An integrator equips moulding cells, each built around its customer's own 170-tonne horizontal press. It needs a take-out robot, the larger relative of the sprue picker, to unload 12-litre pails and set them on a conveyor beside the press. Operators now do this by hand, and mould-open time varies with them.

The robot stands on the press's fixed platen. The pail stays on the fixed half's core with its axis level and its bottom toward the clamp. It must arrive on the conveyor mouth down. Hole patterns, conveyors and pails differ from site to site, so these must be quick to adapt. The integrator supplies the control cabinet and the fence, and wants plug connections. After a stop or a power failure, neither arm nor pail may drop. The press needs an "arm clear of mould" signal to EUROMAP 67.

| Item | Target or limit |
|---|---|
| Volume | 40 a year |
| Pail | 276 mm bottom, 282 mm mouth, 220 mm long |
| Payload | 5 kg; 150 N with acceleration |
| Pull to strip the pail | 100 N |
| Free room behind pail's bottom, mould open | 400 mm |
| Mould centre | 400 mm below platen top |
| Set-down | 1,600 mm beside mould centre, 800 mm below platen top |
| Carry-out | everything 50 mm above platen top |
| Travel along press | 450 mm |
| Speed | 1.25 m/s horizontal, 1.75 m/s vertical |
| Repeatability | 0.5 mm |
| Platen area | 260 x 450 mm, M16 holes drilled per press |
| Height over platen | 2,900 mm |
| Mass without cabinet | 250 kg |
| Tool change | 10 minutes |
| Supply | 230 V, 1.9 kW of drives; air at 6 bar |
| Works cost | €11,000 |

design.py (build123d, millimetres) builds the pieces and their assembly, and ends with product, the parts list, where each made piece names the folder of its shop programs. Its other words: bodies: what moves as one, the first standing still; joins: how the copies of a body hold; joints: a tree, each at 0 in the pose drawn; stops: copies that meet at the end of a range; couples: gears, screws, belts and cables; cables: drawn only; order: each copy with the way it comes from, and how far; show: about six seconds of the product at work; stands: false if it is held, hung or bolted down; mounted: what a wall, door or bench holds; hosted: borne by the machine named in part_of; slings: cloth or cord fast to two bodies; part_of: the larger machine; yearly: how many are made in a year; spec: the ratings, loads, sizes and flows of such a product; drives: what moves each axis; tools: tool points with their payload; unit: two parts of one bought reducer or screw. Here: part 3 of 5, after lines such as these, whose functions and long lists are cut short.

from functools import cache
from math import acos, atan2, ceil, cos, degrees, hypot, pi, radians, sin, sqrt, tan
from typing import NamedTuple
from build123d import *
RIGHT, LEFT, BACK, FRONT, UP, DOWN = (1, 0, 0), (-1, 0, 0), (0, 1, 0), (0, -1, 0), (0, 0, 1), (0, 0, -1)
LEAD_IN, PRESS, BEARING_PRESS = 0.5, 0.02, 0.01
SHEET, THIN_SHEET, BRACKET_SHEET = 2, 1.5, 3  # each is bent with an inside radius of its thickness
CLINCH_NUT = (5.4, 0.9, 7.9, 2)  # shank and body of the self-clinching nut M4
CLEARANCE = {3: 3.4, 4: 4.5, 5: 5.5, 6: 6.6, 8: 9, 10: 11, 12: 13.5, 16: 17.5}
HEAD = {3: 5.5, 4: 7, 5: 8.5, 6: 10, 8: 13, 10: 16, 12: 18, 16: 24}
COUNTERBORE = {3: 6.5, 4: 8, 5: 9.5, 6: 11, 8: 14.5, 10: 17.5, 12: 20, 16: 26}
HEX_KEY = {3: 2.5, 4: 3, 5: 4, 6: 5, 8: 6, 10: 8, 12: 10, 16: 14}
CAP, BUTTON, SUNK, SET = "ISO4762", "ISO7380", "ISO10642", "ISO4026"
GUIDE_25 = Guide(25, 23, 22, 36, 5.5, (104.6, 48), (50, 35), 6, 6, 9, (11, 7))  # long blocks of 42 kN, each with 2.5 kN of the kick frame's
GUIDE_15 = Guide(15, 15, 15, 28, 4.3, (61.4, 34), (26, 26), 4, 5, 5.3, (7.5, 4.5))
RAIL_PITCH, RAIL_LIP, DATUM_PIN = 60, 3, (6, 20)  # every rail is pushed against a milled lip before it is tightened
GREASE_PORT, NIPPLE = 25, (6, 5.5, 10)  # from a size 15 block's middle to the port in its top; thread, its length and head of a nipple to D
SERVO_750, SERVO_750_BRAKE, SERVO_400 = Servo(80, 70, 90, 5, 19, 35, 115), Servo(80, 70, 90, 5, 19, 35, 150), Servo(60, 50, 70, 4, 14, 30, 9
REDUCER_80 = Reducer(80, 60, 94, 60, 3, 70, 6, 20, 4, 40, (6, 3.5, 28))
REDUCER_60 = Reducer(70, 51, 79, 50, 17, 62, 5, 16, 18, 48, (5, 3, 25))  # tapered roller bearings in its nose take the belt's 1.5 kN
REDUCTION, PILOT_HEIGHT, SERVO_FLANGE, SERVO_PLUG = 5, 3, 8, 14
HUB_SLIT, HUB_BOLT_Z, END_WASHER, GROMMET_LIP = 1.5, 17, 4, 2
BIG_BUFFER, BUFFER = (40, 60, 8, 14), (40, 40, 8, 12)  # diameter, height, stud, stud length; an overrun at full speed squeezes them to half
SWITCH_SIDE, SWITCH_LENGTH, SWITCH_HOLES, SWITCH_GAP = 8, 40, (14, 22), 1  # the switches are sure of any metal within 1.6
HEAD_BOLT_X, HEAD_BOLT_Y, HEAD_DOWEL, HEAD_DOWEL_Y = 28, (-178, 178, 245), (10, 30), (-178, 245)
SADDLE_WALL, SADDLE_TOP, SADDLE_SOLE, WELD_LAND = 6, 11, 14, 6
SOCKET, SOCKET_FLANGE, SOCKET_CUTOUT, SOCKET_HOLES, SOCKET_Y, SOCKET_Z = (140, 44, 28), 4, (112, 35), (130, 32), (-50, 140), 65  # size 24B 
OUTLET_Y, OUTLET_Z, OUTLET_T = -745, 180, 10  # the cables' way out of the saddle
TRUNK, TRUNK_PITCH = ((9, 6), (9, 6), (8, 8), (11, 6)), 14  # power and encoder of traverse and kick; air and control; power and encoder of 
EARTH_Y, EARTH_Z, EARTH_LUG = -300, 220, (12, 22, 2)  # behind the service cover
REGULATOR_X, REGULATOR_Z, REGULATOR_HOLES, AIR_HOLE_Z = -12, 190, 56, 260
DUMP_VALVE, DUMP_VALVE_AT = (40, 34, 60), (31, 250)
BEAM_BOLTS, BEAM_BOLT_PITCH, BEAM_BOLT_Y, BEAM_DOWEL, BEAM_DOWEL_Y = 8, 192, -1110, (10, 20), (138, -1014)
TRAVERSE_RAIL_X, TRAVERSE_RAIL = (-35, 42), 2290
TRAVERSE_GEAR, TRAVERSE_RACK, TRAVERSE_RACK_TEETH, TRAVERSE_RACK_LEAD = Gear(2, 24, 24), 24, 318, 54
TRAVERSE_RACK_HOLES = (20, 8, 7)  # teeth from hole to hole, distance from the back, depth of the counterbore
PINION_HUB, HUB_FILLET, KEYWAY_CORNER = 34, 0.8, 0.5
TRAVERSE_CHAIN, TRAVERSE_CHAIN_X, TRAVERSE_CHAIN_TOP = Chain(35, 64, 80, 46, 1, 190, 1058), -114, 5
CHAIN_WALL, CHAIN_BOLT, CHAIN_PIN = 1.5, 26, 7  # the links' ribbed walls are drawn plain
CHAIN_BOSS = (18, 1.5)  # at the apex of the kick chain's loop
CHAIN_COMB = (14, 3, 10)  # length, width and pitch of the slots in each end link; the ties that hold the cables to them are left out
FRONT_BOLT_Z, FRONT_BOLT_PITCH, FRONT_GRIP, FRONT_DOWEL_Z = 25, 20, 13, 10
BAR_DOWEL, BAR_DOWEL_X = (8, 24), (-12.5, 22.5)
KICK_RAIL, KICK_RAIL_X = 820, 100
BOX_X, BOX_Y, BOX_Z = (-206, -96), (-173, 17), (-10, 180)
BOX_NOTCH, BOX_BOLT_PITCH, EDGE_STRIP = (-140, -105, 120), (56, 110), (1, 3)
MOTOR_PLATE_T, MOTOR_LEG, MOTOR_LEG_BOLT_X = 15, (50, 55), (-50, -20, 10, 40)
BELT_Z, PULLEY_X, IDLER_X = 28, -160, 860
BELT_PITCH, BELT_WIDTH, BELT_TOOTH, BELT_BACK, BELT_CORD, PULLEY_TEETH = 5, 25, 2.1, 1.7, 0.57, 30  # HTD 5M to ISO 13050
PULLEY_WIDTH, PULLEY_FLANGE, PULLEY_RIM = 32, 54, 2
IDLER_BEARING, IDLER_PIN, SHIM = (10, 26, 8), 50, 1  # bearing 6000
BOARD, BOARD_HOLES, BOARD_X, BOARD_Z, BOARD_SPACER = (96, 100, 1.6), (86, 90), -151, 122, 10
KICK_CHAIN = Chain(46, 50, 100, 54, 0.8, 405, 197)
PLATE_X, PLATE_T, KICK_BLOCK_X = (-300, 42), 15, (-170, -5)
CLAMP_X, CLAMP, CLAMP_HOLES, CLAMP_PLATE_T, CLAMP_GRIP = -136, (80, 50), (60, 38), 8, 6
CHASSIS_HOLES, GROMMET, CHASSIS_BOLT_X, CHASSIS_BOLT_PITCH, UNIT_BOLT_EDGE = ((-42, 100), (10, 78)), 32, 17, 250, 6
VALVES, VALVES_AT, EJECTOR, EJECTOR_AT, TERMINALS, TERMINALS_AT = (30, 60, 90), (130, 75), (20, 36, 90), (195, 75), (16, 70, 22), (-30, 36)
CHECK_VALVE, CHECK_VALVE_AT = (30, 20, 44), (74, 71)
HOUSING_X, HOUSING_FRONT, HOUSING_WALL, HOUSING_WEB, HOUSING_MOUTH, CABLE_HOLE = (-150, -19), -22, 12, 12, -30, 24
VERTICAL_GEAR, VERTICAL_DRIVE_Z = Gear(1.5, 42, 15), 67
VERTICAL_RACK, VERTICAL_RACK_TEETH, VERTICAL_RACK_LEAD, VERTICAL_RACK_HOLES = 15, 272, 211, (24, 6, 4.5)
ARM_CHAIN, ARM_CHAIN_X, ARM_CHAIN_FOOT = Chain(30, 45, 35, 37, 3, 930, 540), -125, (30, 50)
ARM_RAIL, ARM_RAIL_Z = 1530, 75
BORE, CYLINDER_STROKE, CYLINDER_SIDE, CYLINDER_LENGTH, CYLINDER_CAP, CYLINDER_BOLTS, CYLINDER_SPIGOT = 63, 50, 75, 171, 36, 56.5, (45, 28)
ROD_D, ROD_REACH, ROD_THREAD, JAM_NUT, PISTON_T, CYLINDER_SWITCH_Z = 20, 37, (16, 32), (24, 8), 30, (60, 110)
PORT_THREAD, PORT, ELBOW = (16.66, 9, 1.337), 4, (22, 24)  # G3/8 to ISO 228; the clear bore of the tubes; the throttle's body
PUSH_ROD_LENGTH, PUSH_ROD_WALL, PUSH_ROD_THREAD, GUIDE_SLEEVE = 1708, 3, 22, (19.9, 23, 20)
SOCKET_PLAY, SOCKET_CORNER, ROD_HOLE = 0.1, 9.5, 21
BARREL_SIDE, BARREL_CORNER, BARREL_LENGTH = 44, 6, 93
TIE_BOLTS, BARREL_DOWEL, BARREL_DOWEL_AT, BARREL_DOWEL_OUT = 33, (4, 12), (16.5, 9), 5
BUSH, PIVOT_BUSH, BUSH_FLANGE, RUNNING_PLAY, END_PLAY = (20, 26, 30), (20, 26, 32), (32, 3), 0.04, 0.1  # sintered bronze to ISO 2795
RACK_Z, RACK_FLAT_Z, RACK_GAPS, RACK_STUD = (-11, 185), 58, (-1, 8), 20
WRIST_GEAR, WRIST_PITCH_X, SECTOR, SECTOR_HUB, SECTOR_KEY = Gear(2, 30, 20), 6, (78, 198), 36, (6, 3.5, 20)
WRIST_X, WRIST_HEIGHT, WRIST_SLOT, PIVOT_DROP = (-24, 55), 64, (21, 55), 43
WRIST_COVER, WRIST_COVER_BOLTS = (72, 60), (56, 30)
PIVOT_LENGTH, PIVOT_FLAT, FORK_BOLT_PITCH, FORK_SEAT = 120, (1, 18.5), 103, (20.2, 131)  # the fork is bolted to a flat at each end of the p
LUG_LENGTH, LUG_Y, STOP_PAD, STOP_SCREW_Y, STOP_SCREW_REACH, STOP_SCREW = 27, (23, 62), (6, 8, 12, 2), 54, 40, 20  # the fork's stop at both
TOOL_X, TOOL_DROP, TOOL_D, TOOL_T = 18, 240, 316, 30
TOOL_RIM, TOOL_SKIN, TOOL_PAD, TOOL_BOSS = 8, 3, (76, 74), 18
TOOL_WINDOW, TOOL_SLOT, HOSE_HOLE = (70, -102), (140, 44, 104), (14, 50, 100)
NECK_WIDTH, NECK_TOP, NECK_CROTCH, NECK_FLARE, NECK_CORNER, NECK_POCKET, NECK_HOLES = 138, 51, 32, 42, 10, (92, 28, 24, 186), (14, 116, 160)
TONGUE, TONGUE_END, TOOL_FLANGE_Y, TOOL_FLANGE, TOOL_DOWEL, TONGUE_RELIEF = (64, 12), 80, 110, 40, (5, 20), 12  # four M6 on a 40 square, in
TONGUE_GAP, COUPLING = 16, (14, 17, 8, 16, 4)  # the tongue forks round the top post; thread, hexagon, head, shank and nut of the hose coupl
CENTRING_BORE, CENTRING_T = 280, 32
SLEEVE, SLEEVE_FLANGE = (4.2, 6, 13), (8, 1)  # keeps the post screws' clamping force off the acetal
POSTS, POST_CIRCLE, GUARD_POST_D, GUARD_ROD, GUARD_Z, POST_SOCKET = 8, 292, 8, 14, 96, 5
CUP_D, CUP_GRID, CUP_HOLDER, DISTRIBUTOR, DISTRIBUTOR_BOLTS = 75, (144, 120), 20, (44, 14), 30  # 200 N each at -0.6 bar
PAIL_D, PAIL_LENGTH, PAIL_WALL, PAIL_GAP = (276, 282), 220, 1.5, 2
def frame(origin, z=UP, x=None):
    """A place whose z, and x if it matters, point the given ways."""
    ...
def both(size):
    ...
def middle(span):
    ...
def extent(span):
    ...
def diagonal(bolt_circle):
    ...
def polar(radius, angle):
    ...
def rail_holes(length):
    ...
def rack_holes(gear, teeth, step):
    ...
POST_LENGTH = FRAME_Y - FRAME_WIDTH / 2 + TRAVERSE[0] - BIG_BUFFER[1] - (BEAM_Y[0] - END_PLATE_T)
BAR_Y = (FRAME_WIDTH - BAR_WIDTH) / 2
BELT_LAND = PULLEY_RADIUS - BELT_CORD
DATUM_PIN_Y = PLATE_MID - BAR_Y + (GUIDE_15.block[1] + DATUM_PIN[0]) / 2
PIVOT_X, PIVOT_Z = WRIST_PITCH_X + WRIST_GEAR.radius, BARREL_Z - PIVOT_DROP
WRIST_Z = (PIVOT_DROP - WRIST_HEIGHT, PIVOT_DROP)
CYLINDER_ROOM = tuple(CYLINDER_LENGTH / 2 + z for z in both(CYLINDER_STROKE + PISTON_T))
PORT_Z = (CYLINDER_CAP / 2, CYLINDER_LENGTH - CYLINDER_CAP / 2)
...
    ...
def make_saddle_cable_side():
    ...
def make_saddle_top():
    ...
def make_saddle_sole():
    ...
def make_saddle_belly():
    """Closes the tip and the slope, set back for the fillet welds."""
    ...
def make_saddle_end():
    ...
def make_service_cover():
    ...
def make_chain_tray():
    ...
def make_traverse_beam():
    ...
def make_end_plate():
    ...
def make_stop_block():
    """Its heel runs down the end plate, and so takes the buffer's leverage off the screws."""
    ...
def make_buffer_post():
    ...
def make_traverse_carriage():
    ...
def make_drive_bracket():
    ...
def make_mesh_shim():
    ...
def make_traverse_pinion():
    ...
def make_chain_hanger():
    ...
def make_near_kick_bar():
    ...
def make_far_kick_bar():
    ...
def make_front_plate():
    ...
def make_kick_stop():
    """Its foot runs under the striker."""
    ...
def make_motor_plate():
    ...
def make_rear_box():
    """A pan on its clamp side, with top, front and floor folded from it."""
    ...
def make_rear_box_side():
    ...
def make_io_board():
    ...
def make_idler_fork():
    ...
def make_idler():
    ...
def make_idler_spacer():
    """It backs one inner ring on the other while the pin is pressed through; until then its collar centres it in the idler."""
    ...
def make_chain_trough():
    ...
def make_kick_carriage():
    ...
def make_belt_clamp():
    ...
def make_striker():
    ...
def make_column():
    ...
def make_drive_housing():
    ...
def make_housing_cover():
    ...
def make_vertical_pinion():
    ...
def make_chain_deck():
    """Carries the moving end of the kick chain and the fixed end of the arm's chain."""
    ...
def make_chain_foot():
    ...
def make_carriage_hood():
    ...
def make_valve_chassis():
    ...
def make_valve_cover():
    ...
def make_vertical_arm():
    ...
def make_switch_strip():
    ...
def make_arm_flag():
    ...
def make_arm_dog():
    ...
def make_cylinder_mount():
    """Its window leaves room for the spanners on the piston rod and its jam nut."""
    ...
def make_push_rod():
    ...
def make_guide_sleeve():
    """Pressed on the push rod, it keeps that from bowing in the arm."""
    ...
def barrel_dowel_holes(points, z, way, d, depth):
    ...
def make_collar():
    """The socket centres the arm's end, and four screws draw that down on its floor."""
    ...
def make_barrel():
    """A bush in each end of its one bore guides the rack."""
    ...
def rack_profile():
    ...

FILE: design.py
def make_wrist_rack():
    across = Plane((0, 0, 0), x_dir=UP, z_dir=BACK)
    with BuildPart() as rack:
        turned(*rack_profile())
        slab((WRIST_PITCH_X + WRIST_GEAR.module, BUSH[0]), both(BUSH[0]), (RACK_Z[0], RACK_FLAT_Z), Mode.SUBTRACT)
        for k in range(RACK_GAPS[0], RACK_GAPS[1] + 1):
            extrude(shape(across, *rack_gap(WRIST_GEAR, k * WRIST_GEAR.pitch, WRIST_PITCH_X)), BUSH[0] / 2, both=True, mode=Mode.SUBTRACT)
    return rack.part


def make_wrist_housing():
    """Its slot is open to the front, so that the sector is put into mesh in plain view."""
    (low, top), (slot, depth) = WRIST_Z, WRIST_SLOT
    with BuildPart() as housing:
        extrude(outline(Plane.XY.offset(low), WRIST_X, both(WRIST_WIDTH), 3), WRIST_HEIGHT)
        extrude(outline(Plane.XY.offset(low), LUG_X, LUG_Y, 1), -LUG_LENGTH)
        extrude(outline(Plane.XY.offset(low), (-slot / 2 - 1, WRIST_X[1] + slot), both(slot), 9.5), depth, mode=Mode.SUBTRACT)
        drilled([Pos(0, 0, top)], ROD_HOLE - LEAD_IN, WRIST_HEIGHT - depth)
        sides = [frame((PIVOT_X, y, 0), way) for y, way in zip(both(WRIST_WIDTH), (FRONT, BACK))]
        seat_bore(sides, PIVOT_BUSH[1] - PRESS, WRIST_WIDTH)
        clearance("Tie screw", WRIST_AT, WRIST_HEIGHT + BARREL_LENGTH - SCREWS["Tie screw"].grip)
        barrel_dowel_holes(LOW_DOWELS, top, UP, BARREL_DOWEL[0] + PRESS, BARREL_DOWEL_OUT)
        reamed([WRIST_AT.inverse() * at for at in STOP_PADS_AT], STOP_PAD[0] - PRESS, STOP_PAD[1] + 2, blind=True)
        tapped("Wrist cover screw", WRIST_AT)
    return housing.part


def make_wrist_cover():
    with BuildPart() as cover:
        extrude(outline(Plane.XY, both(WRIST_COVER[0]), [middle(WRIST_Z) + z for z in both(WRIST_COVER[1])], 3), THIN_SHEET)
        clearance("Wrist cover screw", WRIST_COVER_AT)
    return cover.part

def sector_outline():
    """The blank ends in the middle of a gap on both sides, and runs from there to the hub."""
    reach, root, hub = WRIST_GEAR.radius + 3 * WRIST_GEAR.module, WRIST_GEAR.radius - 1.5 * WRIST_GEAR.module, SECTOR_HUB / 2
    turn = degrees(acos(hub / root))
    with BuildSketch() as sketch:
        with BuildLine():
            ThreePointArc(polar(reach, SECTOR[0]), polar(reach, middle(SECTOR)), polar(reach, SECTOR[1]))
            Polyline(polar(reach, SECTOR[1]), polar(root, SECTOR[1]), polar(hub, SECTOR[1] + turn))
            ThreePointArc(polar(hub, SECTOR[1] + turn), polar(hub, middle(SECTOR) + 180), polar(hub, SECTOR[0] - turn))
            Polyline(polar(hub, SECTOR[0] - turn), polar(root, SECTOR[0]), polar(reach, SECTOR[0]))
        make_face()
        fillet(sketch.vertices().filter_by(lambda v: abs(hypot(v.X, v.Y) - root) < 0.1), 7.5)
    return sketch.sketch


def make_sector():
    with BuildPart() as sector:
        extrude(sector_outline(), WRIST_GEAR.width / 2, both=True)
        extrude(gear_outline(WRIST_GEAR), WRIST_GEAR.width / 2, both=True, mode=Mode.INTERSECT)
        seat_bore([Pos(0, 0, WRIST_GEAR.width / 2)], PIVOT_BUSH[0], WRIST_GEAR.width)
        extrude(outline(Plane.XY, (0, keyway_depth(PIVOT_BUSH[0], SECTOR_KEY)), both(SECTOR_KEY[0]), KEYWAY_CORNER), WRIST_GEAR.width / 2, both=True, mode=Mode.SUBTRACT)
    return sector.part


def make_pivot():
    """Keyseat and flats face the same way, which times the sector to the fork."""
    d, end, (flat, length), (key, sunk, key_length) = PIVOT_BUSH[0] - RUNNING_PLAY, PIVOT_LENGTH / 2, PIVOT_FLAT, SECTOR_KEY
    with BuildPart() as pivot:
        turned((0, -end), (d - 2, -end), (d, 1 - end), (d, end - 1), (d - 2, end), (0, end))
        for side in (1, -1):
            slab((flat, d), both(d), (side * (end - length), side * end), Mode.SUBTRACT)
        slotted(frame((PIVOT_BUSH[0] / 2, 0, 0), RIGHT, UP), key, key_length + key, sunk)
        tapped("Fork screw", PIVOT_AT, flat + d / 2)
    return pivot.part


def prongs():
    return (-TONGUE[0] / 2, -TONGUE_GAP / 2), (TONGUE_GAP / 2, TONGUE[0] / 2)


def make_wrist_bracket():
    """The fork on the pivot; it flares to the tool plate's rim and laps it with a forked tongue."""
    rim, w, top, crotch = TOOL_D / 2 + 0.2, NECK_WIDTH / 2, TOOL_DROP + NECK_TOP, TOOL_DROP - NECK_CROTCH
    tip, heel = polar(rim + 4, NECK_FLARE), polar(rim, NECK_FLARE)
    with BuildPart() as bracket:
        with BuildSketch() as side:
            with BuildLine():
                ThreePointArc(heel, (0, rim), (-heel[0], heel[1]))
                Polyline((w, crotch + 20), (w, top), (-w, top), (-w, crotch + 20))
                for s in (1, -1):
                    TangentArc((s * w, crotch + 20), (s * tip[0], tip[1]), tangent=(0, -1))
                    Line((s * tip[0], tip[1]), (s * heel[0], heel[1]))
            make_face()
            fillet(side.vertices().group_by(Axis.Y)[-1], NECK_CORNER)
        extrude(amount=TOOL_T)
        with BuildSketch():
            with Locations(*[(x, rim - TONGUE_RELIEF / 2) for x in both(TONGUE[0] - 0.2 + TONGUE_RELIEF)]):
                SlotOverall(2 * TONGUE_RELIEF, TONGUE_RELIEF, rotation=90)
        extrude(amount=TOOL_T, mode=Mode.SUBTRACT)
        for x in prongs():
            extrude(outline(Plane.XY.offset(TOOL_T), (x[0] + 0.1, x[1] - 0.1), (TONGUE_END + 0.1, rim + 15), 6), -TONGUE[1])
        extrude(outline(Plane.XY, both(TONGUE_GAP + 0.2), (TONGUE_END, rim + TONGUE_GAP / 2), TONGUE_GAP / 2), TOOL_T, mode=Mode.SUBTRACT)
        extrude(outline(Plane.XY, both(FORK_GAP), (crotch, top + 20), 6), TOOL_T, mode=Mode.SUBTRACT)
        extrude(outline(Plane.XY.shift_origin((0, NECK_POCKET[3], 0)), both(NECK_POCKET[0]), both(NECK_POCKET[1]), 10), NECK_POCKET[2], mode=Mode.SUBTRACT)
        extrude(outline(Plane.XY.shift_origin((0, TOOL_DROP, 0)), both(FORK_SEAT[1]), both(FORK_SEAT[0]), 5.5), PIVOT_X + PIVOT_FLAT[0] - TOOL_X, mode=Mode.SUBTRACT)
        drilled([Pos(x, NECK_HOLES[2], TOOL_T) for x in both(NECK_HOLES[1])], NECK_HOLES[0], TOOL_T)
        clearance("Fork screw", TOOL_AT)
        reamed([Pos(x, TOOL_FLANGE_Y, TOOL_T) for x in both(TOOL_FLANGE)], TOOL_DOWEL[0] + PRESS, TONGUE[1])
        threaded([Pos(x, y, TOOL_T) for x, y in STOP_SCREW_POINTS], SCREWS["Stop screw"].d, 0, TOOL_T)
        clearance("Tool screw", TOOL_AT, TONGUE[1] - SCREWS["Tool screw"].grip)
    return bracket.part


# ---------------------------------------------------------------- tool


def make_tool_plate():
    with BuildPart() as plate:
        Cylinder(TOOL_D / 2, TOOL_T, align=(Align.CENTER, Align.CENTER, Align.MIN))
        with BuildSketch() as pocket:
            Circle(TOOL_D / 2 - TOOL_RIM)
            with Locations((0, TOOL_PAD[1] + TOOL_D / 2)):
                Rectangle(TOOL_PAD[0], TOOL_D, mode=Mode.SUBTRACT)
            with Locations(*POST_POINTS):
                Circle(TOOL_BOSS / 2, mode=Mode.SUBTRACT)
            fillet(pocket.vertices().filter_by(lambda v: hypot(v.X, v.Y) > TOOL_D / 2 - TOOL_RIM - 0.1 or abs(v.Y - TOOL_PAD[1]) < 0.1), 10)
        extrude(amount=TOOL_T - TOOL_SKIN, mode=Mode.SUBTRACT)
        for x in prongs():
            extrude(outline(Plane.XY.offset(TOOL_T), x, (TONGUE_END, TOOL_D), 5.5), -TONGUE[1], mode=Mode.SUBTRACT)
        with BuildSketch():
            with Locations((0, TOOL_WINDOW[1])):
                Circle(TOOL_WINDOW[0] / 2)
            with Locations((TOOL_SLOT[2], 0)):
                SlotOverall(*TOOL_SLOT[:2], rotation=90)
        extrude(amount=TOOL_T, mode=Mode.SUBTRACT)
        drilled([Pos(*HOSE_HOLE[1:], TOOL_T)], HOSE_HOLE[0], TOOL_SKIN)
        reamed([Pos(x, TOOL_FLANGE_Y, TOOL_T - TONGUE[1]) for x in both(TOOL_FLANGE)], TOOL_DOWEL[0] - PRESS, TOOL_T - TONGUE[1])
        tapped("Tool screw", TOOL_AT, TOOL_T - TONGUE[1])
        for name in ("Post screw", "Cup screw", "Distributor screw"):
            clearance(name, TOOL_AT)
    return plate.part


def make_centring_ring():
    with BuildPart() as ring:
        turned((CENTRING_BORE, 0), (TOOL_D, 0), (TOOL_D, 1 - CENTRING_T), (TOOL_D - 2, -CENTRING_T), (CENTRING_BORE + 2, -CENTRING_T), (CENTRING_BORE, 1 - CENTRING_T))
        wide, narrow, seat = SLEEVE_FLANGE[0] + 0.5, SLEEVE[1] + 0.5, CENTRING_T - SLEEVE[2] + SLEEVE_FLANGE[1]
        holes([frame((x, y, -CENTRING_T), DOWN) for x, y in POST_POINTS], (wide, 0), (wide, seat), (narrow, seat), (narrow, CENTRING_T))
    return ring.part


def make_guard_ring():
    """A hoop of round rod, butt welded."""
    with BuildPart() as ring:
        with BuildSketch(Plane((*polar(POST_CIRCLE / 2, RING_SEAM), 0), x_dir=DOWN, z_dir=(*polar(1, RING_SEAM + 90), 0))):
            Circle(GUARD_ROD / 2)
        revolve(axis=Axis.Z)
        d = GUARD_POST_D + 0.1
        holes([frame((x, y, -GUARD_ROD / 2), DOWN) for x, y in POST_POINTS], (d, -1), (d, POST_SOCKET), (0, POST_SOCKET + drill_point(d)))
    return ring.part


def make_guard_post():
    with BuildPart() as post:
        Cylinder(GUARD_POST_D / 2, GUARD_POST_LENGTH, align=(Align.CENTER, Align.CENTER, Align.MIN))
        screw = SCREWS["Post screw"]
        threaded([frame((0, 0, 0), DOWN)], screw.d, screw.length - screw.grip)
    return post.part


# ---------------------------------------------------------------- bought parts


@cache
def make_screw(kind, d, length):
    head, tip = HEAD[d], min(0.12 * d, 0.6)
    tops = {CAP: [(d, 0), (head, 0), (head, 0.9 * d), (0.9 * head, d), (0, d)],
            BUTTON: [(d, 0), (1.9 * d, 0), (1.9 * d, 0.08 * d), (1.5 * d, 0.38 * d), (0.8 * d, 0.55 * d), (0, 0.55 * d)],
            SUNK: [(d, -0.62 * d), (2.24 * d, 0), (0, 0)], SET: [(d, 0), (0, 0)]}[kind]
    with BuildPart() as screw:
        turned((0, -length), (d - 2 * tip, -length), (d, tip - length), *tops)
        with BuildSketch(Plane.XY.offset(tops[-1][1])):
            RegularPolygon((HEX_KEY[d] if kind == CAP else 0.6 * d) / 2, 6, major_radius=False)
        extrude(amount=-0.45 * d, mode=Mode.SUBTRACT)
    return screw.part


@cache
def make_ring(bore, outside, width):
    """A washer, a shim, or one ring of a bearing."""
    with BuildPart() as ring:
        turned((bore, 0), (outside, 0), (outside, width), (bore, width))
    return ring.part


def make_bearing_ring(bearing, outer):
    bore, outside, width = bearing
    parting = bore + 0.32 * (outside - bore)
    return make_ring(parting + 0.1, outside, width) if outer else make_ring(bore, parting, width)


def make_plain_bush(bore, outside, length, flange=None):
    """Its flange, if it has one, is the end at z = 0."""
    head = [(flange[0] - 1, 0), (flange[0], LEAD_IN), flange, (outside, flange[1])] if flange else [(outside - 1, 0), (outside, LEAD_IN)]
    with BuildPart() as bush:
        turned((bore, LEAD_IN), (bore + 1, 0), *head, (outside, length - LEAD_IN), (outside - 1, length), (bore + 1, length), (bore, length - LEAD_IN))
    return bush.part


def hexagon(flats, z):
    """Adds a hexagonal prism between those heights."""
    with BuildSketch(Plane.XY.offset(z[0])) as sketch:
        RegularPolygon(flats / 2, 6, major_radius=False)
    extrude(sketch.sketch, extent(z))


def make_nut(d, flats, height):
    with BuildPart() as nut:
        hexagon(flats, (0, height))
        drilled([Pos(0, 0, height)], d, height)
    return nut.part


def make_nipple():
    d, length, head = NIPPLE
    with BuildPart() as nipple:
        turned((0, -length), (d, -length), (d, 3), (4.5, 5), (6.5, head - 2.5), (4, head), (0, head))
        hexagon(d + 1, (0, 3))
    return nipple.part


@cache
def make_dowel(d, length):
    with BuildPart() as dowel:
        turned((0, 0), (0.8 * d, 0), (d, 0.1 * d), (d, length - 0.1 * d), (0.8 * d, length), (0, length))
    return dowel.part


def make_stop_pad():
    shank, length, head, t = STOP_PAD
    with BuildPart() as pad:
        turned((0, -length), (shank - 1, -length), (shank, LEAD_IN - length), (shank, 0), (head, 0), (head, t - LEAD_IN), (head - 1, t), (0, t))
    return pad.part


def make_flanged(bore, body, length, flange, thickness):
    """A sleeve or a clinch nut: its flange stands on z = 0, and its body goes down from there."""
    with BuildPart() as sleeve:
        turned((bore, -length), (body, -length), (body, 0), (flange, 0), (flange, thickness), (bore, thickness))
    return sleeve.part


def rail_section(guide, play=0):
    w, h = guide.rail_width / 2 + play, guide.rail_height
    half = [(w, 0), (w, 0.3 * h + play), (w - 0.15 * h, 0.45 * h + play), (w - 0.15 * h, 0.6 * h - play), (w, 0.75 * h - play), (w, h - 1 + play), (w - 1, h + play)]
    return shape(Plane.YZ, *half, *[(-y, z) for y, z in half[::-1]])


@cache
def make_rail(guide, length):
    with BuildPart() as rail:
        extrude(rail_section(guide), length, dir=RIGHT)
        bore, hole = guide.rail_hole
        holes([Pos(x, 0, guide.rail_height) for x in rail_holes(length)], (bore, 0), (bore, guide.head_room), (hole, guide.head_room), (hole, guide.rail_height))
    return rail.part


@cache
def make_block(guide, top_port=False):
    """A ball block with its end seals, greased by a nipple in one end or by a sealed port in its top."""
    length, width = guide.block
    with BuildPart() as block:
        slab(both(0.66 * length), both(width), (guide.gap, guide.height))
        slab(both(length), both(width - 1), (guide.gap, guide.height - 1))
        extrude(rail_section(guide, 0.05), length, both=True, mode=Mode.SUBTRACT)
        if top_port:
            with Locations((GREASE_PORT, 0, guide.height - 1)):
                Cylinder(5, 2)
            drilled([Pos(GREASE_PORT, 0, guide.height)], 2, 4)
        else:
            with Locations(frame((length / 2 + 4, 0, guide.height - 6), RIGHT)):
                add(make_nipple())
        drilled([Pos(x, y, guide.height) for x in both(guide.holes[0]) for y in both(guide.holes[1])], guide.screw, guide.thread)
    return block.part


def make_rack(gear, teeth, height, bolt, d):
    length = teeth * gear.pitch
    edge = [corner for k in range(teeth + 1) for corner in rack_gap(gear, k * gear.pitch, height - gear.module)][2:-2]
    with BuildPart() as rack:
        extrude(shape(Plane.XY, (length, edge[0][1]), (length, 0), (0, 0), (0, edge[0][1]), *edge), gear.width, dir=UP)
        holes([Pos(x, bolt[1], gear.width) for x in rack_holes(gear, teeth, bolt[0])], (COUNTERBORE[d], 0), (COUNTERBORE[d], bolt[2]), (CLEARANCE[d], bolt[2]), (CLEARANCE[d], gear.width))
    return rack.part


def make_servo(servo):
    """Stator, end shields and encoder cap, with the power and encoder sockets on +x."""
    side, cap = servo.flange, servo.length - 22
    with BuildPart() as motor:
        extrude(outline(Plane.XY, both(side), both(side), 4), cap)
        extrude(outline(Plane.XY.offset(cap), both(side - 4), both(side - 4), 6), servo.length - cap)
        for x, y in diagonal(servo.bolt_circle + side):
            extrude(outline(Plane.XY.offset(SERVO_FLANGE).shift_origin((x, y, SERVO_FLANGE)), both(side / sqrt(2) + 11), both(side / sqrt(2) + 11), 5), servo.length, mode=Mode.SUBTRACT)
        turned((0, 0), (servo.pilot, 0), (servo.pilot, -PILOT_HEIGHT), (0, -PILOT_HEIGHT))
        for z in servo_sockets(servo):
            slab((side / 2 - 3, side / 2 + SERVO_PLUG), both(20), (z - 9, z + 9))
        drilled([Pos(x, y, SERVO_FLANGE) for x, y in diagonal(servo.bolt_circle)], CLEARANCE[servo.screw], SERVO_FLANGE)
        holes([frame((0, 0, 0), DOWN)], (servo.shaft + 0.1, -PILOT_HEIGHT), (servo.shaft + 0.1, 15), (side / 2 + 1, 15), (side / 2 + 1, 0.7 * side + 0.1))
    return motor.part


def servo_sockets(servo):
    return servo.length - 42, servo.length - 12


@cache
def make_rotor(flange, shaft, shaft_length):
    with BuildPart() as rotor:
        turned((0, -shaft_length), (shaft - 1, -shaft_length), (shaft, LEAD_IN - shaft_length), (shaft, 15.05), (flange / 2, 15.05), (flange / 2, 0.7 * flange), (0, 0.7 * flange))
    return rotor.part


def reducer_inside(reducer, servo):
    """Diameters of the output's journal and of the gear room, and the height where output and input meet."""
    return reducer.shaft + 5, 0.55 * reducer.body, reducer.length - servo.shaft_length - 8


@cache
def make_reducer(reducer, servo):
    journal, room, _ = reducer_inside(reducer, servo)
    with BuildPart() as housing:
        turned((0, -reducer.nose), (reducer.pilot, -reducer.nose), (reducer.pilot, 0), (reducer.body, 0), (reducer.body, reducer.body_length), (0, reducer.body_length))
        extrude(outline(Plane.XY.offset(reducer.body_length), both(servo.flange), both(servo.flange), 4), reducer.length - reducer.body_length)
        holes([Pos(0, 0, reducer.length)], (servo.pilot, 0), (servo.pilot, 4), (room + 0.1, 4), (room + 0.1, reducer.length - 20), (journal + 0.1, reducer.length - 20), (journal + 0.1, reducer.length + reducer.nose))
        drilled([frame((x, y, 0), DOWN) for x, y in diagonal(reducer.bolt_circle)], reducer.screw, 12)
        drilled([Pos(x, y, reducer.length) for x, y in diagonal(servo.bolt_circle)], servo.screw, 12)
        holes([hub_seat(reducer, servo)], (COUNTERBORE[servo.screw], -servo.flange), (COUNTERBORE[servo.screw], 0))
    return housing.part


def key_place(reducer):
    return frame((reducer.shaft / 2 - reducer.key[1], 0, -(reducer.shaft_length + reducer.shoulder) / 2), RIGHT, UP)


@cache
def make_key(width, length):
    with BuildPart() as key:
        with BuildSketch():
            SlotOverall(length, width)
        extrude(amount=width)
        chamfer(key.edges().group_by(Axis.Z)[-1], 0.3)
    return key.part


def make_square_key(width, length):
    with BuildPart() as key:
        slab(both(length), both(width), (0, width))
        chamfer(key.edges().group_by(Axis.Z)[-1], 0.3)
    return key.part


@cache
def make_reducer_output(reducer, servo):
    journal, room, meet = reducer_inside(reducer, servo)
    end = -reducer.shaft_length
    with BuildPart() as output:
        turned((0, end), (reducer.shaft - 1, end), (reducer.shaft, end + LEAD_IN), (reducer.shaft, -reducer.shoulder), (journal, -reducer.shoulder), (journal, 20.05), (room, 20.05), (room, meet - 0.1), (0, meet - 0.1))
        with Locations(key_place(reducer)):
            add(make_key(reducer.key[0], reducer.key[2]), mode=Mode.SUBTRACT)
        drilled([frame((0, 0, end), DOWN)], reducer.screw, 16)
    return output.part


@cache
def make_reducer_input(reducer, servo):
    """The sun gear with its clamping hub."""
    _, room, meet = reducer_inside(reducer, servo)
    with BuildPart() as hub:
        turned((0, meet), (room, meet), (room, reducer.length - 8), (servo.shaft, reducer.length - 8), (servo.shaft, meet + 7), (0, meet + 7))
        slab((0, room), both(HUB_SLIT), (meet + 12, reducer.length), Mode.SUBTRACT)
        slab((0, room), both(2 * room), (meet + 12, meet + 12 + HUB_SLIT), Mode.SUBTRACT)
        d = servo.screw
        holes([hub_seat(reducer, servo)], (HEAD[d] + 0.4, -room), (HEAD[d] + 0.4, 0), (CLEARANCE[d], 0), (CLEARANCE[d], d - 1), (d, d - 1), (d, room))
    return hub.part


def belt_teeth():
    """The belt's toothed face, all round."""
    run, half, tooth = IDLER_X - PULLEY_X, PULLEY_TEETH // 2, [(-1.5, 0), (-0.7, BELT_TOOTH), (0.7, BELT_TOOTH), (1.5, 0)]
    straight = [((k + 0.5) * BELT_PITCH + x, y - BELT_LAND) for k in range(run // BELT_PITCH) for x, y in tooth]
    wrap = [polar(BELT_LAND - y, 180 * (k + 0.5) / half - 90 + degrees(x / BELT_LAND)) for k in range(half) for x, y in tooth]
    lower = straight + [(run + x, y) for x, y in wrap]
    return lower + [(run - x, -y) for x, y in lower]


def make_belt():
    # An open length whose ends meet under the clamp, so that a new one threads through the fork; drawn closed
    run = IDLER_X - PULLEY_X
    with BuildPart() as belt:
        with BuildSketch():
            with Locations((run / 2, 0)):
                SlotCenterToCenter(run, 2 * (BELT_LAND + BELT_BACK))
            Polygon(*belt_teeth(), align=None, mode=Mode.SUBTRACT)
        extrude(amount=BELT_WIDTH / 2, both=True)
    return belt.part


def make_pulley():
    w = PULLEY_WIDTH
    with BuildPart() as pulley:
        turned((0, 0), (PULLEY_FLANGE, 0), (PULLEY_FLANGE, PULLEY_RIM), (2 * BELT_LAND, PULLEY_RIM), (2 * BELT_LAND, w - PULLEY_RIM), (PULLEY_FLANGE, w - PULLEY_RIM), (PULLEY_FLANGE, w), (0, w))
        with BuildSketch(Plane.XY.offset(PULLEY_RIM)):
            with PolarLocations(BELT_LAND + 0.8, PULLEY_TEETH):
                SlotOverall(2 * (BELT_TOOTH + 1.1), 3.3)
        extrude(amount=w - 2 * PULLEY_RIM, mode=Mode.SUBTRACT)
        drilled([Pos(0, 0, w)], REDUCER_60.shaft, w)
        slab((0, keyway_depth(REDUCER_60.shaft, REDUCER_60.key)), both(REDUCER_60.key[0]), (0, w), Mode.SUBTRACT)
    return pulley.part


def make_clamp_plate():
    """Presses the belt's teeth; its own are left plain."""
    belt = BELT_BACK + BELT_TOOTH
    with BuildPart() as plate:
        slab(both(CLAMP[0]), both(CLAMP[1]), (-belt - CLAMP_PLATE_T, 0))
        slab(both(CLAMP[0]), both(BELT_WIDTH + 1), (-belt, 0), Mode.SUBTRACT)
        tapped("Belt clamp screw", CLAMP_AT, belt + CLAMP_PLATE_T)
    return plate.part


def chain_band(chain, height, past=0):
    """The side view of a chain: its loop bulges toward +x, and the fixed run is the one at -y."""
    r = chain.radius
    with BuildSketch() as band:
        Circle(r + height / 2)
        Circle(r - height / 2, mode=Mode.SUBTRACT)
        Rectangle(4 * r, 4 * r, align=(Align.MAX, Align.CENTER), mode=Mode.SUBTRACT)
        for y, run in ((-r, chain.fixed_run), (r, chain.moving_run)):
            with Locations((0, y)):
                Rectangle(run + past, height, align=(Align.MAX, Align.CENTER))
    return band.sketch


def chain_joints(chain):
    """The pivot between each two links, with x along the chain and y toward the inside of the loop."""
    loop, places = pi * chain.radius, []
    for s in range(chain.pitch - chain.fixed_run + 8, round(loop) + chain.moving_run - chain.pitch, chain.pitch):
        turn = min(max(s, 0), loop)
        places.append(Rot(0, 0, degrees(turn / chain.radius)) * Pos(s - turn, -chain.radius))
    return places


def make_chain(chain, fixed_outer=True, boss=None):
    h, w, t = chain.height, chain.width, CHAIN_WALL
    with BuildPart() as links:
        extrude(chain_band(chain, h), w / 2, both=True)
        extrude(chain_band(chain, h - 2 * t, 1), w / 2 - t, both=True, mode=Mode.SUBTRACT)
        with BuildSketch():
            with Locations(*chain_joints(chain)):
                Rectangle(0.4 * chain.pitch, h + 4)
        extrude(amount=w / 2 - t - 2, both=True, mode=Mode.SUBTRACT)
        with BuildSketch():
            with Locations(*chain_joints(chain)):
                with Locations((0, h / 2), (0, -h / 2)):
                    Rectangle(chain.seam, h - CHAIN_PIN)
        extrude(amount=w, both=True, mode=Mode.SUBTRACT)
        if boss:
            with Locations(*[(chain.radius, 0, z) for z in both(w + boss[1] - t)]):
                Cylinder(boss[0] / 2, boss[1] + t)
        for moving, outer in ((False, fixed_outer), (True, True)):
            seats = chain_screws(chain, Location(), moving, outer=outer).seats
            holes(seats, (9, t - h - 2), (9, 0), (CLEARANCE[4], 0), (CLEARANCE[4], t))
            end, wall, (length, slot, pitch) = seats[0].position.X - CHAIN_BOLT, seats[0].position.Y, CHAIN_COMB
            for z in (k * pitch for k in range(1 - w // pitch // 2, w // pitch // 2)):
                slab((end, end + length), (wall - 2 * t, wall + 2 * t), (z - slot / 2, z + slot / 2), Mode.SUBTRACT)
    return links.part


@cache
def make_buffer(d, height, stud, length):
    with BuildPart() as buffer:
        turned((0, -length), (stud, -length), (stud, 0), (d, 0), (d, height - 3), (d - 4, height), (0, height))
    return buffer.part


@cache
def make_switch():
    with BuildPart() as switch:
        slab((0, SWITCH_LENGTH), both(SWITCH_SIDE), (0, SWITCH_SIDE))
        drilled([Pos(x, 0, SWITCH_SIDE) for x in SWITCH_HOLES], CLEARANCE[3], SWITCH_SIDE)
    return switch.part


@cache
def make_socket():
    with BuildPart() as socket:
        extrude(outline(Plane.XY, both(SOCKET[0]), both(SOCKET[1]), 4), SOCKET_FLANGE)
        extrude(outline(Plane.XY, both(SOCKET_CUTOUT[0] + 8), both(SOCKET[1]), 4), SOCKET[2])
        extrude(outline(Plane.XY, both(SOCKET_CUTOUT[0] - 6), both(SOCKET_CUTOUT[1] - 2), 3), -SADDLE_WALL - 6)
        extrude(outline(Plane.XY.offset(SOCKET[2]), both(SOCKET_CUTOUT[0]), both(SOCKET_CUTOUT[1]), 3), -14, mode=Mode.SUBTRACT)
        slab((0, 8), (SOCKET_CUTOUT[1] / 2 - 3, SOCKET_CUTOUT[1] / 2), (4, SOCKET[2]))  # its key
        clearance("Socket screw", SOCKETS_AT[0], which=part(0, 4))
    return socket.part


def make_cord_grip():
    """A split frame on the sockets' hole pattern; its inserts close on the cables."""
    with BuildPart() as grip:
        extrude(outline(Plane.XY, both(SOCKET[0]), both(SOCKET[1]), 4), SOCKET_FLANGE)
        extrude(outline(Plane.XY, both(SOCKET_CUTOUT[0] + 8), both(SOCKET[1]), 4), OUTLET_T)
        for lane, pair in enumerate(TRUNK):
            for row, d in enumerate(pair):
                drilled([Pos((lane - 1.5) * TRUNK_PITCH, (0.5 - row) * TRUNK_PITCH, OUTLET_T)], d, OUTLET_T)
        clearance("Socket screw", OUTLET_AT, which=part(2, 4))
    return grip.part


def make_earth_lug():
    """Its teeth bite through the paint."""
    d, reach, t = EARTH_LUG
    with BuildPart() as lug:
        add(make_ring(CLEARANCE[6], d, t))
        slab((d / 3, reach), both(d / 2), (0, t))
        slab((reach - 10, reach), both(d / 2), (0, d / 2))
    return lug.part


def make_edge_strip():
    """Clips over the three edges of the rear box's cable entry."""
    (left, right, depth), (wall, lip), low = BOX_NOTCH, EDGE_STRIP, BOX_Z[0]
    front, back = BOX_Y[1] - depth, BOX_Y[1] - MOTOR_PLATE_T - 2
    with BuildPart() as strip:
        slab((left, right), (front, back), (low, low + THIN_SHEET))
        for z in ((low - wall, low), (low + THIN_SHEET, low + THIN_SHEET + wall)):
            slab((left - lip, right + lip), (front - lip, back), z)
        slab((left + wall, right - wall), (front + wall, back), (low - wall, low + THIN_SHEET + wall), Mode.SUBTRACT)
    return strip.part


def make_regulator():
    """Filter, regulator and pressure switch on their wall bracket; the inlet is G1/4."""
    with BuildPart() as unit:
        slab(both(REGULATOR_HOLES + 14), both(24), (-3, 0))
        slab(both(40), both(40), (-46, -3))
        with Locations(frame((0, 0, -26), BACK)):
            Cylinder(18, 90, align=(Align.CENTER, Align.CENTER, Align.MAX))
            Cylinder(14, 48, align=(Align.CENTER, Align.CENTER, Align.MIN))
        with Locations((0, 0, -52)):
            Cylinder(16, 12)
        drilled([frame((-20, 0, -26), LEFT)], 13.2, 11)
        clearance("Regulator screw", REGULATOR_AT)
    return unit.part


def make_unit(size, sections, screws, at):
    """A row of valves, ejector modules or terminals on their base."""
    with BuildPart() as unit:
        slab((-size[0], 0), both(size[1]), both(size[2]))
        for k in range(1, sections):
            y = size[1] * (k / sections - 0.5)
            slab((-size[0], -size[0] / 2), (y - 0.4, y + 0.4), both(size[2]), Mode.SUBTRACT)
        clearance(screws, at)
    return unit.part


def make_dump_valve():
    """With the knob that takes a padlock, and the silencer."""
    with BuildPart() as valve:
        add(make_unit(DUMP_VALVE, 1, "Dump valve screw", DUMP_VALVE_PLACE))
        for z, d, length in ((8, 18, 14), (-11, 13, 24)):
            with Locations(frame((-DUMP_VALVE[0] - length / 2, 0, z), LEFT)):
                Cylinder(d / 2, length)
    return valve.part


@cache
def make_grommet(d, wall):
    """Lines a hole of that diameter in a wall from z = 0 up."""
    rim = d + 2 * min(GROMMET_LIP, d / 12)
    with BuildPart() as grommet:
        turned((d - 5, -2), (rim, -2), (rim, 0), (d, 0), (d, wall), (rim, wall), (rim, wall + 2), (d - 5, wall + 2))
    return grommet.part


def make_bush():
    """Lines a cable hole whose mouth lies at z = 0."""
    with BuildPart() as bush:
        turned((CABLE_HOLE - 2, -10), (CABLE_HOLE, -10), (CABLE_HOLE, 0), (CABLE_HOLE + 4, 0), (CABLE_HOLE + 4, 1.5), (CABLE_HOLE - 2, 1.5))
    return bush.part


def make_spacer():
    with BuildPart() as spacer:
        hexagon(5.5, (0, BOARD_SPACER))
        turned((0, 0), (3, 0), (3, -6), (0, -6))
        drilled([Pos(0, 0, BOARD_SPACER)], 3, 7)
    return spacer.part


def make_flip_cylinder():
    """Its caps hold the cushions, and two switches lie in a slot of its tube; seals, needles and bearings are left out."""
    side, length, (spigot, nose), (low, top) = CYLINDER_SIDE, CYLINDER_LENGTH, CYLINDER_SPIGOT, CYLINDER_ROOM
    with BuildPart() as cylinder:
        extrude(outline(Plane.XY, both(side - 4), both(side - 4), 12), length)
        for z in (0, length - CYLINDER_CAP):
            extrude(outline(Plane.XY.offset(z), both(side), both(side), 8), CYLINDER_CAP)
        turned((0, 0), (spigot, 0), (spigot, 1 - nose), (spigot - 2, -nose), (0, -nose))
        for z in CYLINDER_SWITCH_Z:
            slab(both(6), (-side / 2, 0), (z - 14, z + 14))
        holes([frame((0, 0, 0), DOWN)], (ROD_D, -nose), (ROD_D, 10), (BORE / 2, 10), (BORE / 2, low), (BORE, low), (BORE, top), (BORE / 2, top), (BORE / 2, length - 10))
        holes([frame((0, side / 2, z), BACK) for z in PORT_Z], (PORT_THREAD[0], 0), (PORT_THREAD[0], PORT_THREAD[1] + 3), (2 * PORT, PORT_THREAD[1] + 3), (2 * PORT, side / 2))
        drilled([frame(at, DOWN) for at in grid(CYLINDER_BOLTS, CYLINDER_BOLTS)], SCREWS["Cylinder screw"].d, 16)
    return cylinder.part


def make_piston():
    """The cylinder's moving part; z = 0 is the shoulder of its rod."""
    (stud, length), rod, bore, top = ROD_THREAD, ROD_D - 2 * RUNNING_PLAY, BORE - 2 * RUNNING_PLAY, ROD_REACH + CYLINDER_ROOM[1]
    with BuildPart() as piston:
        turned((0, -length), (stud - 2, -length), (stud, 1 - length), (stud, 0), (rod, 0), (rod, top - PISTON_T), (bore, top - PISTON_T), (bore, top), (0, top))
        for side in (1, -1):
            slab(both(ROD_D), (side * (ROD_D / 2 - 1.5), side * ROD_D), (0, 8), Mode.SUBTRACT)
    return piston.part


def make_fitting():
    """A push-in elbow with an exhaust throttle, G3/8 to a 6 mm tube."""
    (d, length, _), (body, height) = PORT_THREAD, ELBOW
    with BuildPart() as fitting:
        turned((0, -length), (d, -length), (d, 0), (body, 0), (body, height), (10, height), (10, height + 8), (0, height + 8))
        with Locations(frame((0, height / 2, height / 2), BACK)):
            Cylinder(6.5, height)
        drilled([frame((0, height, height / 2), BACK)], 6, height)
        drilled([frame((0, 0, -length), DOWN)], 2 * PORT, length + height / 2 + PORT)
    return fitting.part


def make_coupling():
    """A push-in bulkhead union for 6 mm tube; its head stands on z = 0."""
    d, flats, head, shank, _ = COUPLING
    with BuildPart() as coupling:
        hexagon(flats, (0, head))
        turned((0, 0), (d, 0), (d, -shank), (0, -shank))
        drilled([Pos(0, 0, head)], 6, head + shank)
    return coupling.part


@cache
def make_cup():
    """A flat cup on a holder with a side port; z = 0 is the holder's back."""
    lip = TOOL_SKIN - TOOL_T - PAIL_GAP
    with BuildPart() as cup:
        turned((0, 0), (CUP_HOLDER, 0), (CUP_HOLDER, -15), (CUP_D - 25, -17), (CUP_D - 25, -21), (CUP_D, lip + 1), (CUP_D, lip), (CUP_D - 4, lip), (CUP_D - 30, -24), (0, -24))
        with Locations(frame((CUP_HOLDER / 2 + 2, 0, -8), RIGHT)):
            Cylinder(3, 12)
        drilled([Pos(0, 0, 0)], 5, 7)
    return cup.part


def make_distributor():
    with BuildPart() as block:
        extrude(outline(Plane.XY, both(DISTRIBUTOR[0]), both(DISTRIBUTOR[0]), 8), -DISTRIBUTOR[1])
        drilled([Pos(x, 0, 0) for x in both(DISTRIBUTOR_BOLTS)], 4, 8)
    return block.part


def make_pail():
    bottom, mouth = PAIL_D
    with BuildPart() as pail:
        turned((0, 0), (bottom - 4, 0), (bottom, -2), (mouth, -PAIL_LENGTH), (mouth - 2 * PAIL_WALL, -PAIL_LENGTH), (bottom - 2 * PAIL_WALL, -3), (bottom - 6, -PAIL_WALL), (0, -PAIL_WALL))
    return pail.part


# ---------------------------------------------------------------- assembly


def screws(name):
    s = SCREWS[name]
    return [seat * make_screw(s.kind, s.d, s.length) for seat in s.seats]


def each(places, piece):
    return [at * piece for at in places]


LARGE_DRIVES_AT = [TRAVERSE_DRIVE_AT, VERTICAL_DRIVE_AT]
IDLER_BEARINGS_AT = [IDLER_AT * Pos(0, 0, z) for z in (-PULLEY_WIDTH / 2, PULLEY_WIDTH / 2 - IDLER_BEARING[2])]
PIVOT_BUSHES_AT = [PIVOT_AT * frame((0, 0, z), way) for z, way in zip(both(BUSH_SPAN), (UP, DOWN))]
DATUM_PINS_AT = [FRONT_PLATE_AT * frame((-DATUM_PIN[1] / 2, y, FRONT_DOWEL_Z), RIGHT) for y in both(2 * BAR_Y)] + [PLATE_AT * Pos(x, DATUM_PIN_Y, -DATUM_PIN[1]) for x in KICK_BLOCK_X]
BARREL_DOWELS_AT = [BARREL_AT * Pos(x, y, z) for points, z in ((LOW_DOWELS, -BARREL_DOWEL_OUT), (TOP_DOWELS, BARREL_LENGTH + BARREL_DOWEL_OUT - BARREL_DOWEL[1])) for x, y in points]
COUPLING_AT = TOOL_AT * Pos(*HOSE_HOLE[1:], TOOL_T)
CUPS_AT = [TOOL_AT * Pos(x, y, TOOL_T - TOOL_SKIN) * Rot(0, 0, degrees(atan2(-y, -x))) for x, y in CUP_POINTS]
PORTS_AT = [CYLINDER_AT * frame((0, CYLINDER_SIDE / 2, z), BACK, (1, 0, -1)) for z in PORT_Z]

BUSHES_AT = [DECK_AT * Pos(ARM_CHAIN_X, 0, BRACKET_SHEET), SADDLE_END_AT * frame((REGULATOR_X, AIR_HOLE_Z, 0), DOWN), PLATE_AT * frame((HOUSING_X[0], *CHASSIS_HOLES[1]), LEFT)]

if __name__ == "__main__":
    assembly = Compound(children=[
        FOOT_AT * make_foot(),  # Foot-1
        PEDESTAL_AT * make_pedestal(),  # Pedestal-1
        HEAD_PLATE_AT * make_head_plate(),  # Head plate-1
        *each([SADDLE_AT * Pos(0, y, -HEAD_DOWEL[1] + 12) for y in HEAD_DOWEL_Y], make_dowel(*HEAD_DOWEL)),  # Saddle dowel
        SADDLE_AT * make_saddle_sole(),  # Saddle sole-1
        CLAMP_SIDE_AT * make_saddle_clamp_side(),  # Saddle clamp side-1
        CABLE_SIDE_AT * make_saddle_cable_side(),  # Saddle cable side-1
        SADDLE_AT * make_saddle_belly(),  # Saddle belly-1
        SADDLE_END_AT * make_saddle_end(),  # Saddle end-1
        SADDLE_TOP_AT * make_saddle_top(),  # Saddle top-1
        COVER_AT * make_service_cover(),  # Service cover-1
        SOCKETS_AT[0] * make_socket(),  # Power socket-1
        SOCKETS_AT[1] * make_socket(),  # Signal socket-1
        OUTLET_AT * make_cord_grip(),  # Cord grip-1
        EARTH_AT * make_earth_lug(),  # Earth lug-1
        REGULATOR_AT * make_regulator(),  # Filter regulator-1
        DUMP_VALVE_PLACE * make_dump_valve(),  # Dump valve-1
        TRAY_AT * make_chain_tray(),  # Chain tray-1
        BEAM_AT * make_traverse_beam(),  # Traverse beam-1
        *each([BEAM_AT * Pos(0, y, -BEAM_DOWEL[1] / 2) for y in BEAM_DOWEL_Y], make_dowel(*BEAM_DOWEL)),  # Beam dowel
        *each(TRAVERSE_RAILS_AT, make_rail(GUIDE_25, TRAVERSE_RAIL)),  # Traverse rail
        TRAVERSE_RACK_AT * make_rack(TRAVERSE_GEAR, TRAVERSE_RACK_TEETH, TRAVERSE_RACK, TRAVERSE_RACK_HOLES, 6),  # Traverse rack-1
        *each(ENDS_AT, make_end_plate()),  # End plate
        *each(STOPS_AT, make_stop_block()),  # Stop block
        STOP_FACES_AT[0] * make_buffer_post(),  # Buffer post-1
        *each([STOP_FACES_AT[0] * Pos(0, 0, POST_LENGTH), STOP_FACES_AT[1]], make_buffer(*BIG_BUFFER)),  # Traverse buffer
        *each(TRAVERSE_BLOCKS_AT, make_block(GUIDE_25)),  # Traverse block
        FRAME_AT * make_traverse_carriage(),  # Traverse carriage-1
        TRAVERSE_DRIVE_AT * make_drive_bracket(),  # Drive bracket-1
        MESH_SHIM_AT * make_mesh_shim(),  # Mesh shim-1
        *each(LARGE_DRIVES_AT, make_reducer(REDUCER_80, SERVO_750)),  # Reducer
        *each(LARGE_DRIVES_AT, make_reducer_input(REDUCER_80, SERVO_750)),  # Reducer input
        *each(LARGE_DRIVES_AT, make_reducer_output(REDUCER_80, SERVO_750)),  # Reducer output
        *each([at * key_place(REDUCER_80) for at in LARGE_DRIVES_AT], make_key(REDUCER_80.key[0], REDUCER_80.key[2])),  # Pinion key
        TRAVERSE_MOTOR_AT * make_servo(SERVO_750),  # Traverse servo-1
        TRAVERSE_MOTOR_AT * make_rotor(SERVO_750.flange, SERVO_750.shaft, SERVO_750.shaft_length),  # Traverse rotor-1
        TRAVERSE_PINION_AT * make_traverse_pinion(),  # Traverse pinion-1
        *each([at * Pos(0, 0, -END_WASHER) for at in (TRAVERSE_PINION_AT, VERTICAL_PINION_AT)], make_ring(6.4, 28, END_WASHER)),  # Pinion washer
        HANGER_AT * make_chain_hanger(),  # Chain hanger-1
        TRAVERSE_CHAIN_AT * make_chain(TRAVERSE_CHAIN),  # Traverse chain-1
        *each([at * Pos(x, 0, -BAR_DOWEL[1] / 2) for at in (NEAR_BAR_AT, FAR_BAR_AT) for x in BAR_DOWEL_X], make_dowel(*BAR_DOWEL)),  # Bar dowel
        NEAR_BAR_AT * make_near_kick_bar(),  # Near kick bar-1
        FAR_BAR_AT * make_far_kick_bar(),  # Far kick bar-1
        FRONT_PLATE_AT * make_front_plate(),  # Front plate-1
        *each(DATUM_PINS_AT, make_dowel(*DATUM_PIN)),  # Datum pin
        *each(KICK_RAILS_AT, make_rail(GUIDE_15, KICK_RAIL)),  # Kick rail
        *each(KICK_STOPS_AT, make_kick_stop()),  # Kick stop
        *each(BUFFERS_AT, make_buffer(*BUFFER)),  # Buffer
        FRAME_AT * make_motor_plate(),  # Motor plate-1
        KICK_DRIVE_AT * make_reducer(REDUCER_60, SERVO_400),  # Kick reducer-1
        KICK_DRIVE_AT * make_reducer_input(REDUCER_60, SERVO_400),  # Kick reducer input-1
        KICK_DRIVE_AT * make_reducer_output(REDUCER_60, SERVO_400),  # Kick reducer output-1
        KICK_DRIVE_AT * key_place(REDUCER_60) * make_key(REDUCER_60.key[0], REDUCER_60.key[2]),  # Pulley key-1
        KICK_MOTOR_AT * make_servo(SERVO_400),  # Kick servo-1
        KICK_MOTOR_AT * make_rotor(SERVO_400.flange, SERVO_400.shaft, SERVO_400.shaft_length),  # Kick rotor-1
        PULLEY_AT * make_pulley(),  # Pulley-1
        PULLEY_AT * Pos(0, 0, -END_WASHER) * make_ring(5.3, 25, END_WASHER),  # Pulley washer-1
        BELT_AT * make_belt(),  # Belt-1
        FORK_AT * make_idler_fork(),  # Idler fork-1
        IDLER_AT * make_idler(),  # Idler-1
        IDLER_AT * Pos(0, 0, -IDLER_PIN / 2) * make_dowel(IDLER_BEARING[0], IDLER_PIN),  # Idler pin-1
        IDLER_AT * make_idler_spacer(),  # Idler spacer-1
        *each(IDLER_BEARINGS_AT, make_bearing_ring(IDLER_BEARING, False)),  # Idler inner ring
        *each(IDLER_BEARINGS_AT, make_bearing_ring(IDLER_BEARING, True)),  # Idler outer ring
        *each([IDLER_AT * Pos(0, 0, z) for z in (-PULLEY_WIDTH / 2 - SHIM, PULLEY_WIDTH / 2)], make_ring(10.1, 14, SHIM)),  # Idler shim
        *each([seat * Pos(0, 0, -BOARD[2] - BOARD_SPACER) for seat in SCREWS["Board screw"].seats], make_spacer()),  # Board spacer
        BOARD_AT * make_io_board(),  # IO board-1
        FRAME_AT * make_rear_box(),  # Rear box-1
        FRAME_AT * make_rear_box_side(),  # Rear box side-1
        FRAME_AT * make_edge_strip(),  # Edge strip-1
        TROUGH_AT * make_chain_trough(),  # Chain trough-1
        KICK_CHAIN_AT * make_chain(KICK_CHAIN, boss=CHAIN_BOSS),  # Kick chain-1
        *each(KICK_BLOCKS_AT, make_block(GUIDE_15, top_port=True)),  # Kick block
        PLATE_AT * make_kick_carriage(),  # Kick carriage-1
        CLAMP_AT * make_belt_clamp(),  # Belt clamp-1
        CLAMP_AT * make_clamp_plate(),  # Clamp plate-1
        STRIKER_AT * make_striker(),  # Striker-1
        COLUMN_AT * make_column(),  # Column-1
        PLATE_AT * make_drive_housing(),  # Drive housing-1
        HOUSING_COVER_AT * make_housing_cover(),  # Housing cover-1
        VERTICAL_MOTOR_AT * make_servo(SERVO_750_BRAKE),  # Vertical servo-1
        VERTICAL_MOTOR_AT * make_rotor(SERVO_750.flange, SERVO_750.shaft, SERVO_750.shaft_length),  # Vertical rotor-1
        VERTICAL_PINION_AT * make_vertical_pinion(),  # Vertical pinion-1
        *each(VERTICAL_BLOCKS_AT, make_block(GUIDE_15, top_port=True)),  # Vertical block
        *each(KICK_NIPPLES_AT + VERTICAL_NIPPLES_AT, make_nipple()),  # Grease nipple
        DECK_AT * make_chain_deck(),  # Chain deck-1
        *each(BUSHES_AT, make_bush()),  # Cable bush
        CHAIN_FOOT_AT * make_chain_foot(),  # Chain foot-1
        ARM_CHAIN_AT * make_chain(ARM_CHAIN, fixed_outer=False),  # Arm chain-1
        PLATE_AT * make_carriage_hood(),  # Carriage hood-1
        CHASSIS_AT * make_valve_chassis(),  # Valve chassis-1
        CHASSIS_AT * make_valve_cover(),  # Valve cover-1
        *each([CHASSIS_AT * frame((-SHEET, y, z), RIGHT) for y, z in CHASSIS_HOLES], make_grommet(GROMMET, SHEET)),  # Grommet
        VALVES_PLACE * make_unit(VALVES, 3, "Valve screw", VALVES_PLACE),  # Valve island-1
        CHECK_VALVE_PLACE * make_unit(CHECK_VALVE, 1, "Check valve screw", CHECK_VALVE_PLACE),  # Check valve-1
        EJECTOR_PLACE * make_unit(EJECTOR, 1, "Ejector screw", EJECTOR_PLACE),  # Ejector-1
        TERMINALS_PLACE * make_unit(TERMINALS, 7, "Terminal screw", TERMINALS_PLACE),  # Terminal strip-1
        ARM_AT * make_vertical_arm(),  # Vertical arm-1
        ARM_RAIL_AT * make_rail(GUIDE_15, ARM_RAIL),  # Arm rail-1
        VERTICAL_RACK_AT * make_rack(VERTICAL_GEAR, VERTICAL_RACK_TEETH, VERTICAL_RACK, VERTICAL_RACK_HOLES, 4),  # Arm rack-1
        STRIP_AT * make_switch_strip(),  # Switch strip-1
        FLAG_AT * make_arm_flag(),  # Arm flag-1
        *each(DOGS_AT, make_arm_dog()),  # Arm dog
        MOUNT_AT * make_cylinder_mount(),  # Cylinder mount-1
        CYLINDER_AT * make_flip_cylinder(),  # Flip cylinder-1
        PISTON_AT * make_piston(),  # Piston-1
        *each(PORTS_AT, make_fitting()),  # Elbow fitting
        PUSH_ROD_AT * Pos(0, 0, PUSH_ROD_LENGTH) * make_nut(ROD_THREAD[0], *JAM_NUT),  # Jam nut-1
        PUSH_ROD_AT * make_push_rod(),  # Push rod-1
        *each([PUSH_ROD_AT * Pos(0, 0, k * PUSH_ROD_LENGTH // 3) for k in (1, 2)], make_guide_sleeve()),  # Guide sleeve
        COLLAR_AT * make_collar(),  # Collar-1
        BARREL_AT * make_barrel(),  # Barrel-1
        *each(BARREL_DOWELS_AT, make_dowel(*BARREL_DOWEL)),  # Barrel dowel
        *each([BARREL_AT * Pos(0, 0, z) for z in (0, BARREL_LENGTH - BUSH[2])], make_plain_bush(*BUSH)),  # Rack bush
        WRIST_AT * make_wrist_rack(),  # Wrist rack-1
        WRIST_AT * make_wrist_housing(),  # Wrist housing-1
        *each(STOP_PADS_AT, make_stop_pad()),  # Stop pad
        WRIST_COVER_AT * make_wrist_cover(),  # Wrist cover-1
        PIVOT_AT * make_sector(),  # Sector-1
        PIVOT_AT * make_pivot(),  # Pivot-1
        PIVOT_AT * frame((PIVOT_BUSH[0] / 2 - SECTOR_KEY[1], 0, 0), RIGHT, UP) * make_square_key(SECTOR_KEY[0], SECTOR_KEY[2]),  # Sector key-1
        *each(PIVOT_BUSHES_AT, make_plain_bush(*PIVOT_BUSH, BUSH_FLANGE)),  # Pivot bush
        TOOL_AT * make_wrist_bracket(),  # Wrist bracket-1
        *each([TOOL_AT * Pos(x, TOOL_FLANGE_Y, TOOL_T - 2 - TOOL_DOWEL[1]) for x in both(TOOL_FLANGE)], make_dowel(*TOOL_DOWEL)),  # Tool dowel
        TOOL_AT * make_tool_plate(),  # Tool plate-1
        COUPLING_AT * make_coupling(),  # Hose coupling-1
        COUPLING_AT * Pos(0, 0, -TOOL_SKIN - COUPLING[4]) * make_nut(*COUPLING[:2], COUPLING[4]),  # Coupling nut-1
        TOOL_AT * make_centring_ring(),  # Centring ring-1
        *each([seat * Pos(0, 0, -SLEEVE_FLANGE[1]) for seat in SCREWS["Post screw"].seats], make_flanged(*SLEEVE[:2], SLEEVE[2] - SLEEVE_FLANGE[1], *SLEEVE_FLANGE)),  # Post sleeve
        *each([TOOL_AT * Pos(x, y, TOOL_T) for x, y in POST_POINTS], make_guard_post()),  # Guard post
        TOOL_AT * Pos(0, 0, GUARD_Z) * make_guard_ring(),  # Guard ring-1
        *each(CUPS_AT, make_cup()),  # Vacuum cup
        TOOL_AT * Pos(0, 0, TOOL_T - TOOL_SKIN) * make_distributor(),  # Distributor-1
        TOOL_AT * Pos(0, 0, -PAIL_GAP) * make_pail(),  # Pail-1
        *each(SWITCHES_AT, make_switch()),  # Proximity switch
        *each([place for _, place in NUTS], make_flanged(4, *CLINCH_NUT)),  # Clinch nut
        *screws("Platen screw"),  # Platen screw
        *screws("Saddle screw"),  # Saddle screw
        *screws("Cover screw"),  # Cover screw
        *screws("Socket screw"),  # Socket screw
        *screws("Earth screw"),  # Earth screw
        *screws("Regulator screw"),  # Regulator screw
        *screws("Dump valve screw"),  # Dump valve screw
        *screws("Tray screw"),  # Tray screw
        *screws("Beam screw"),  # Beam screw
        *screws("Traverse rail screw"),  # Traverse rail screw
        *screws("Traverse rack screw"),  # Traverse rack screw
        *screws("End plate screw"),  # End plate screw
        *screws("Stop block screw"),  # Stop block screw
        *screws("Traverse block screw"),  # Traverse block screw
        *screws("Drive bracket screw"),  # Drive bracket screw
        *screws("Traverse reducer screw"),  # Traverse reducer screw
        *screws("Traverse servo screw"),  # Traverse servo screw
        *screws("Hub screw"),  # Hub screw
        *screws("Pinion screw"),  # Pinion screw
        *screws("Hanger screw"),  # Hanger screw
        *screws("Tray chain screw"),  # Tray chain screw
        *screws("Hanger chain screw"),  # Hanger chain screw
        *screws("Kick bar screw"),  # Kick bar screw
        *screws("Kick rail screw"),  # Kick rail screw
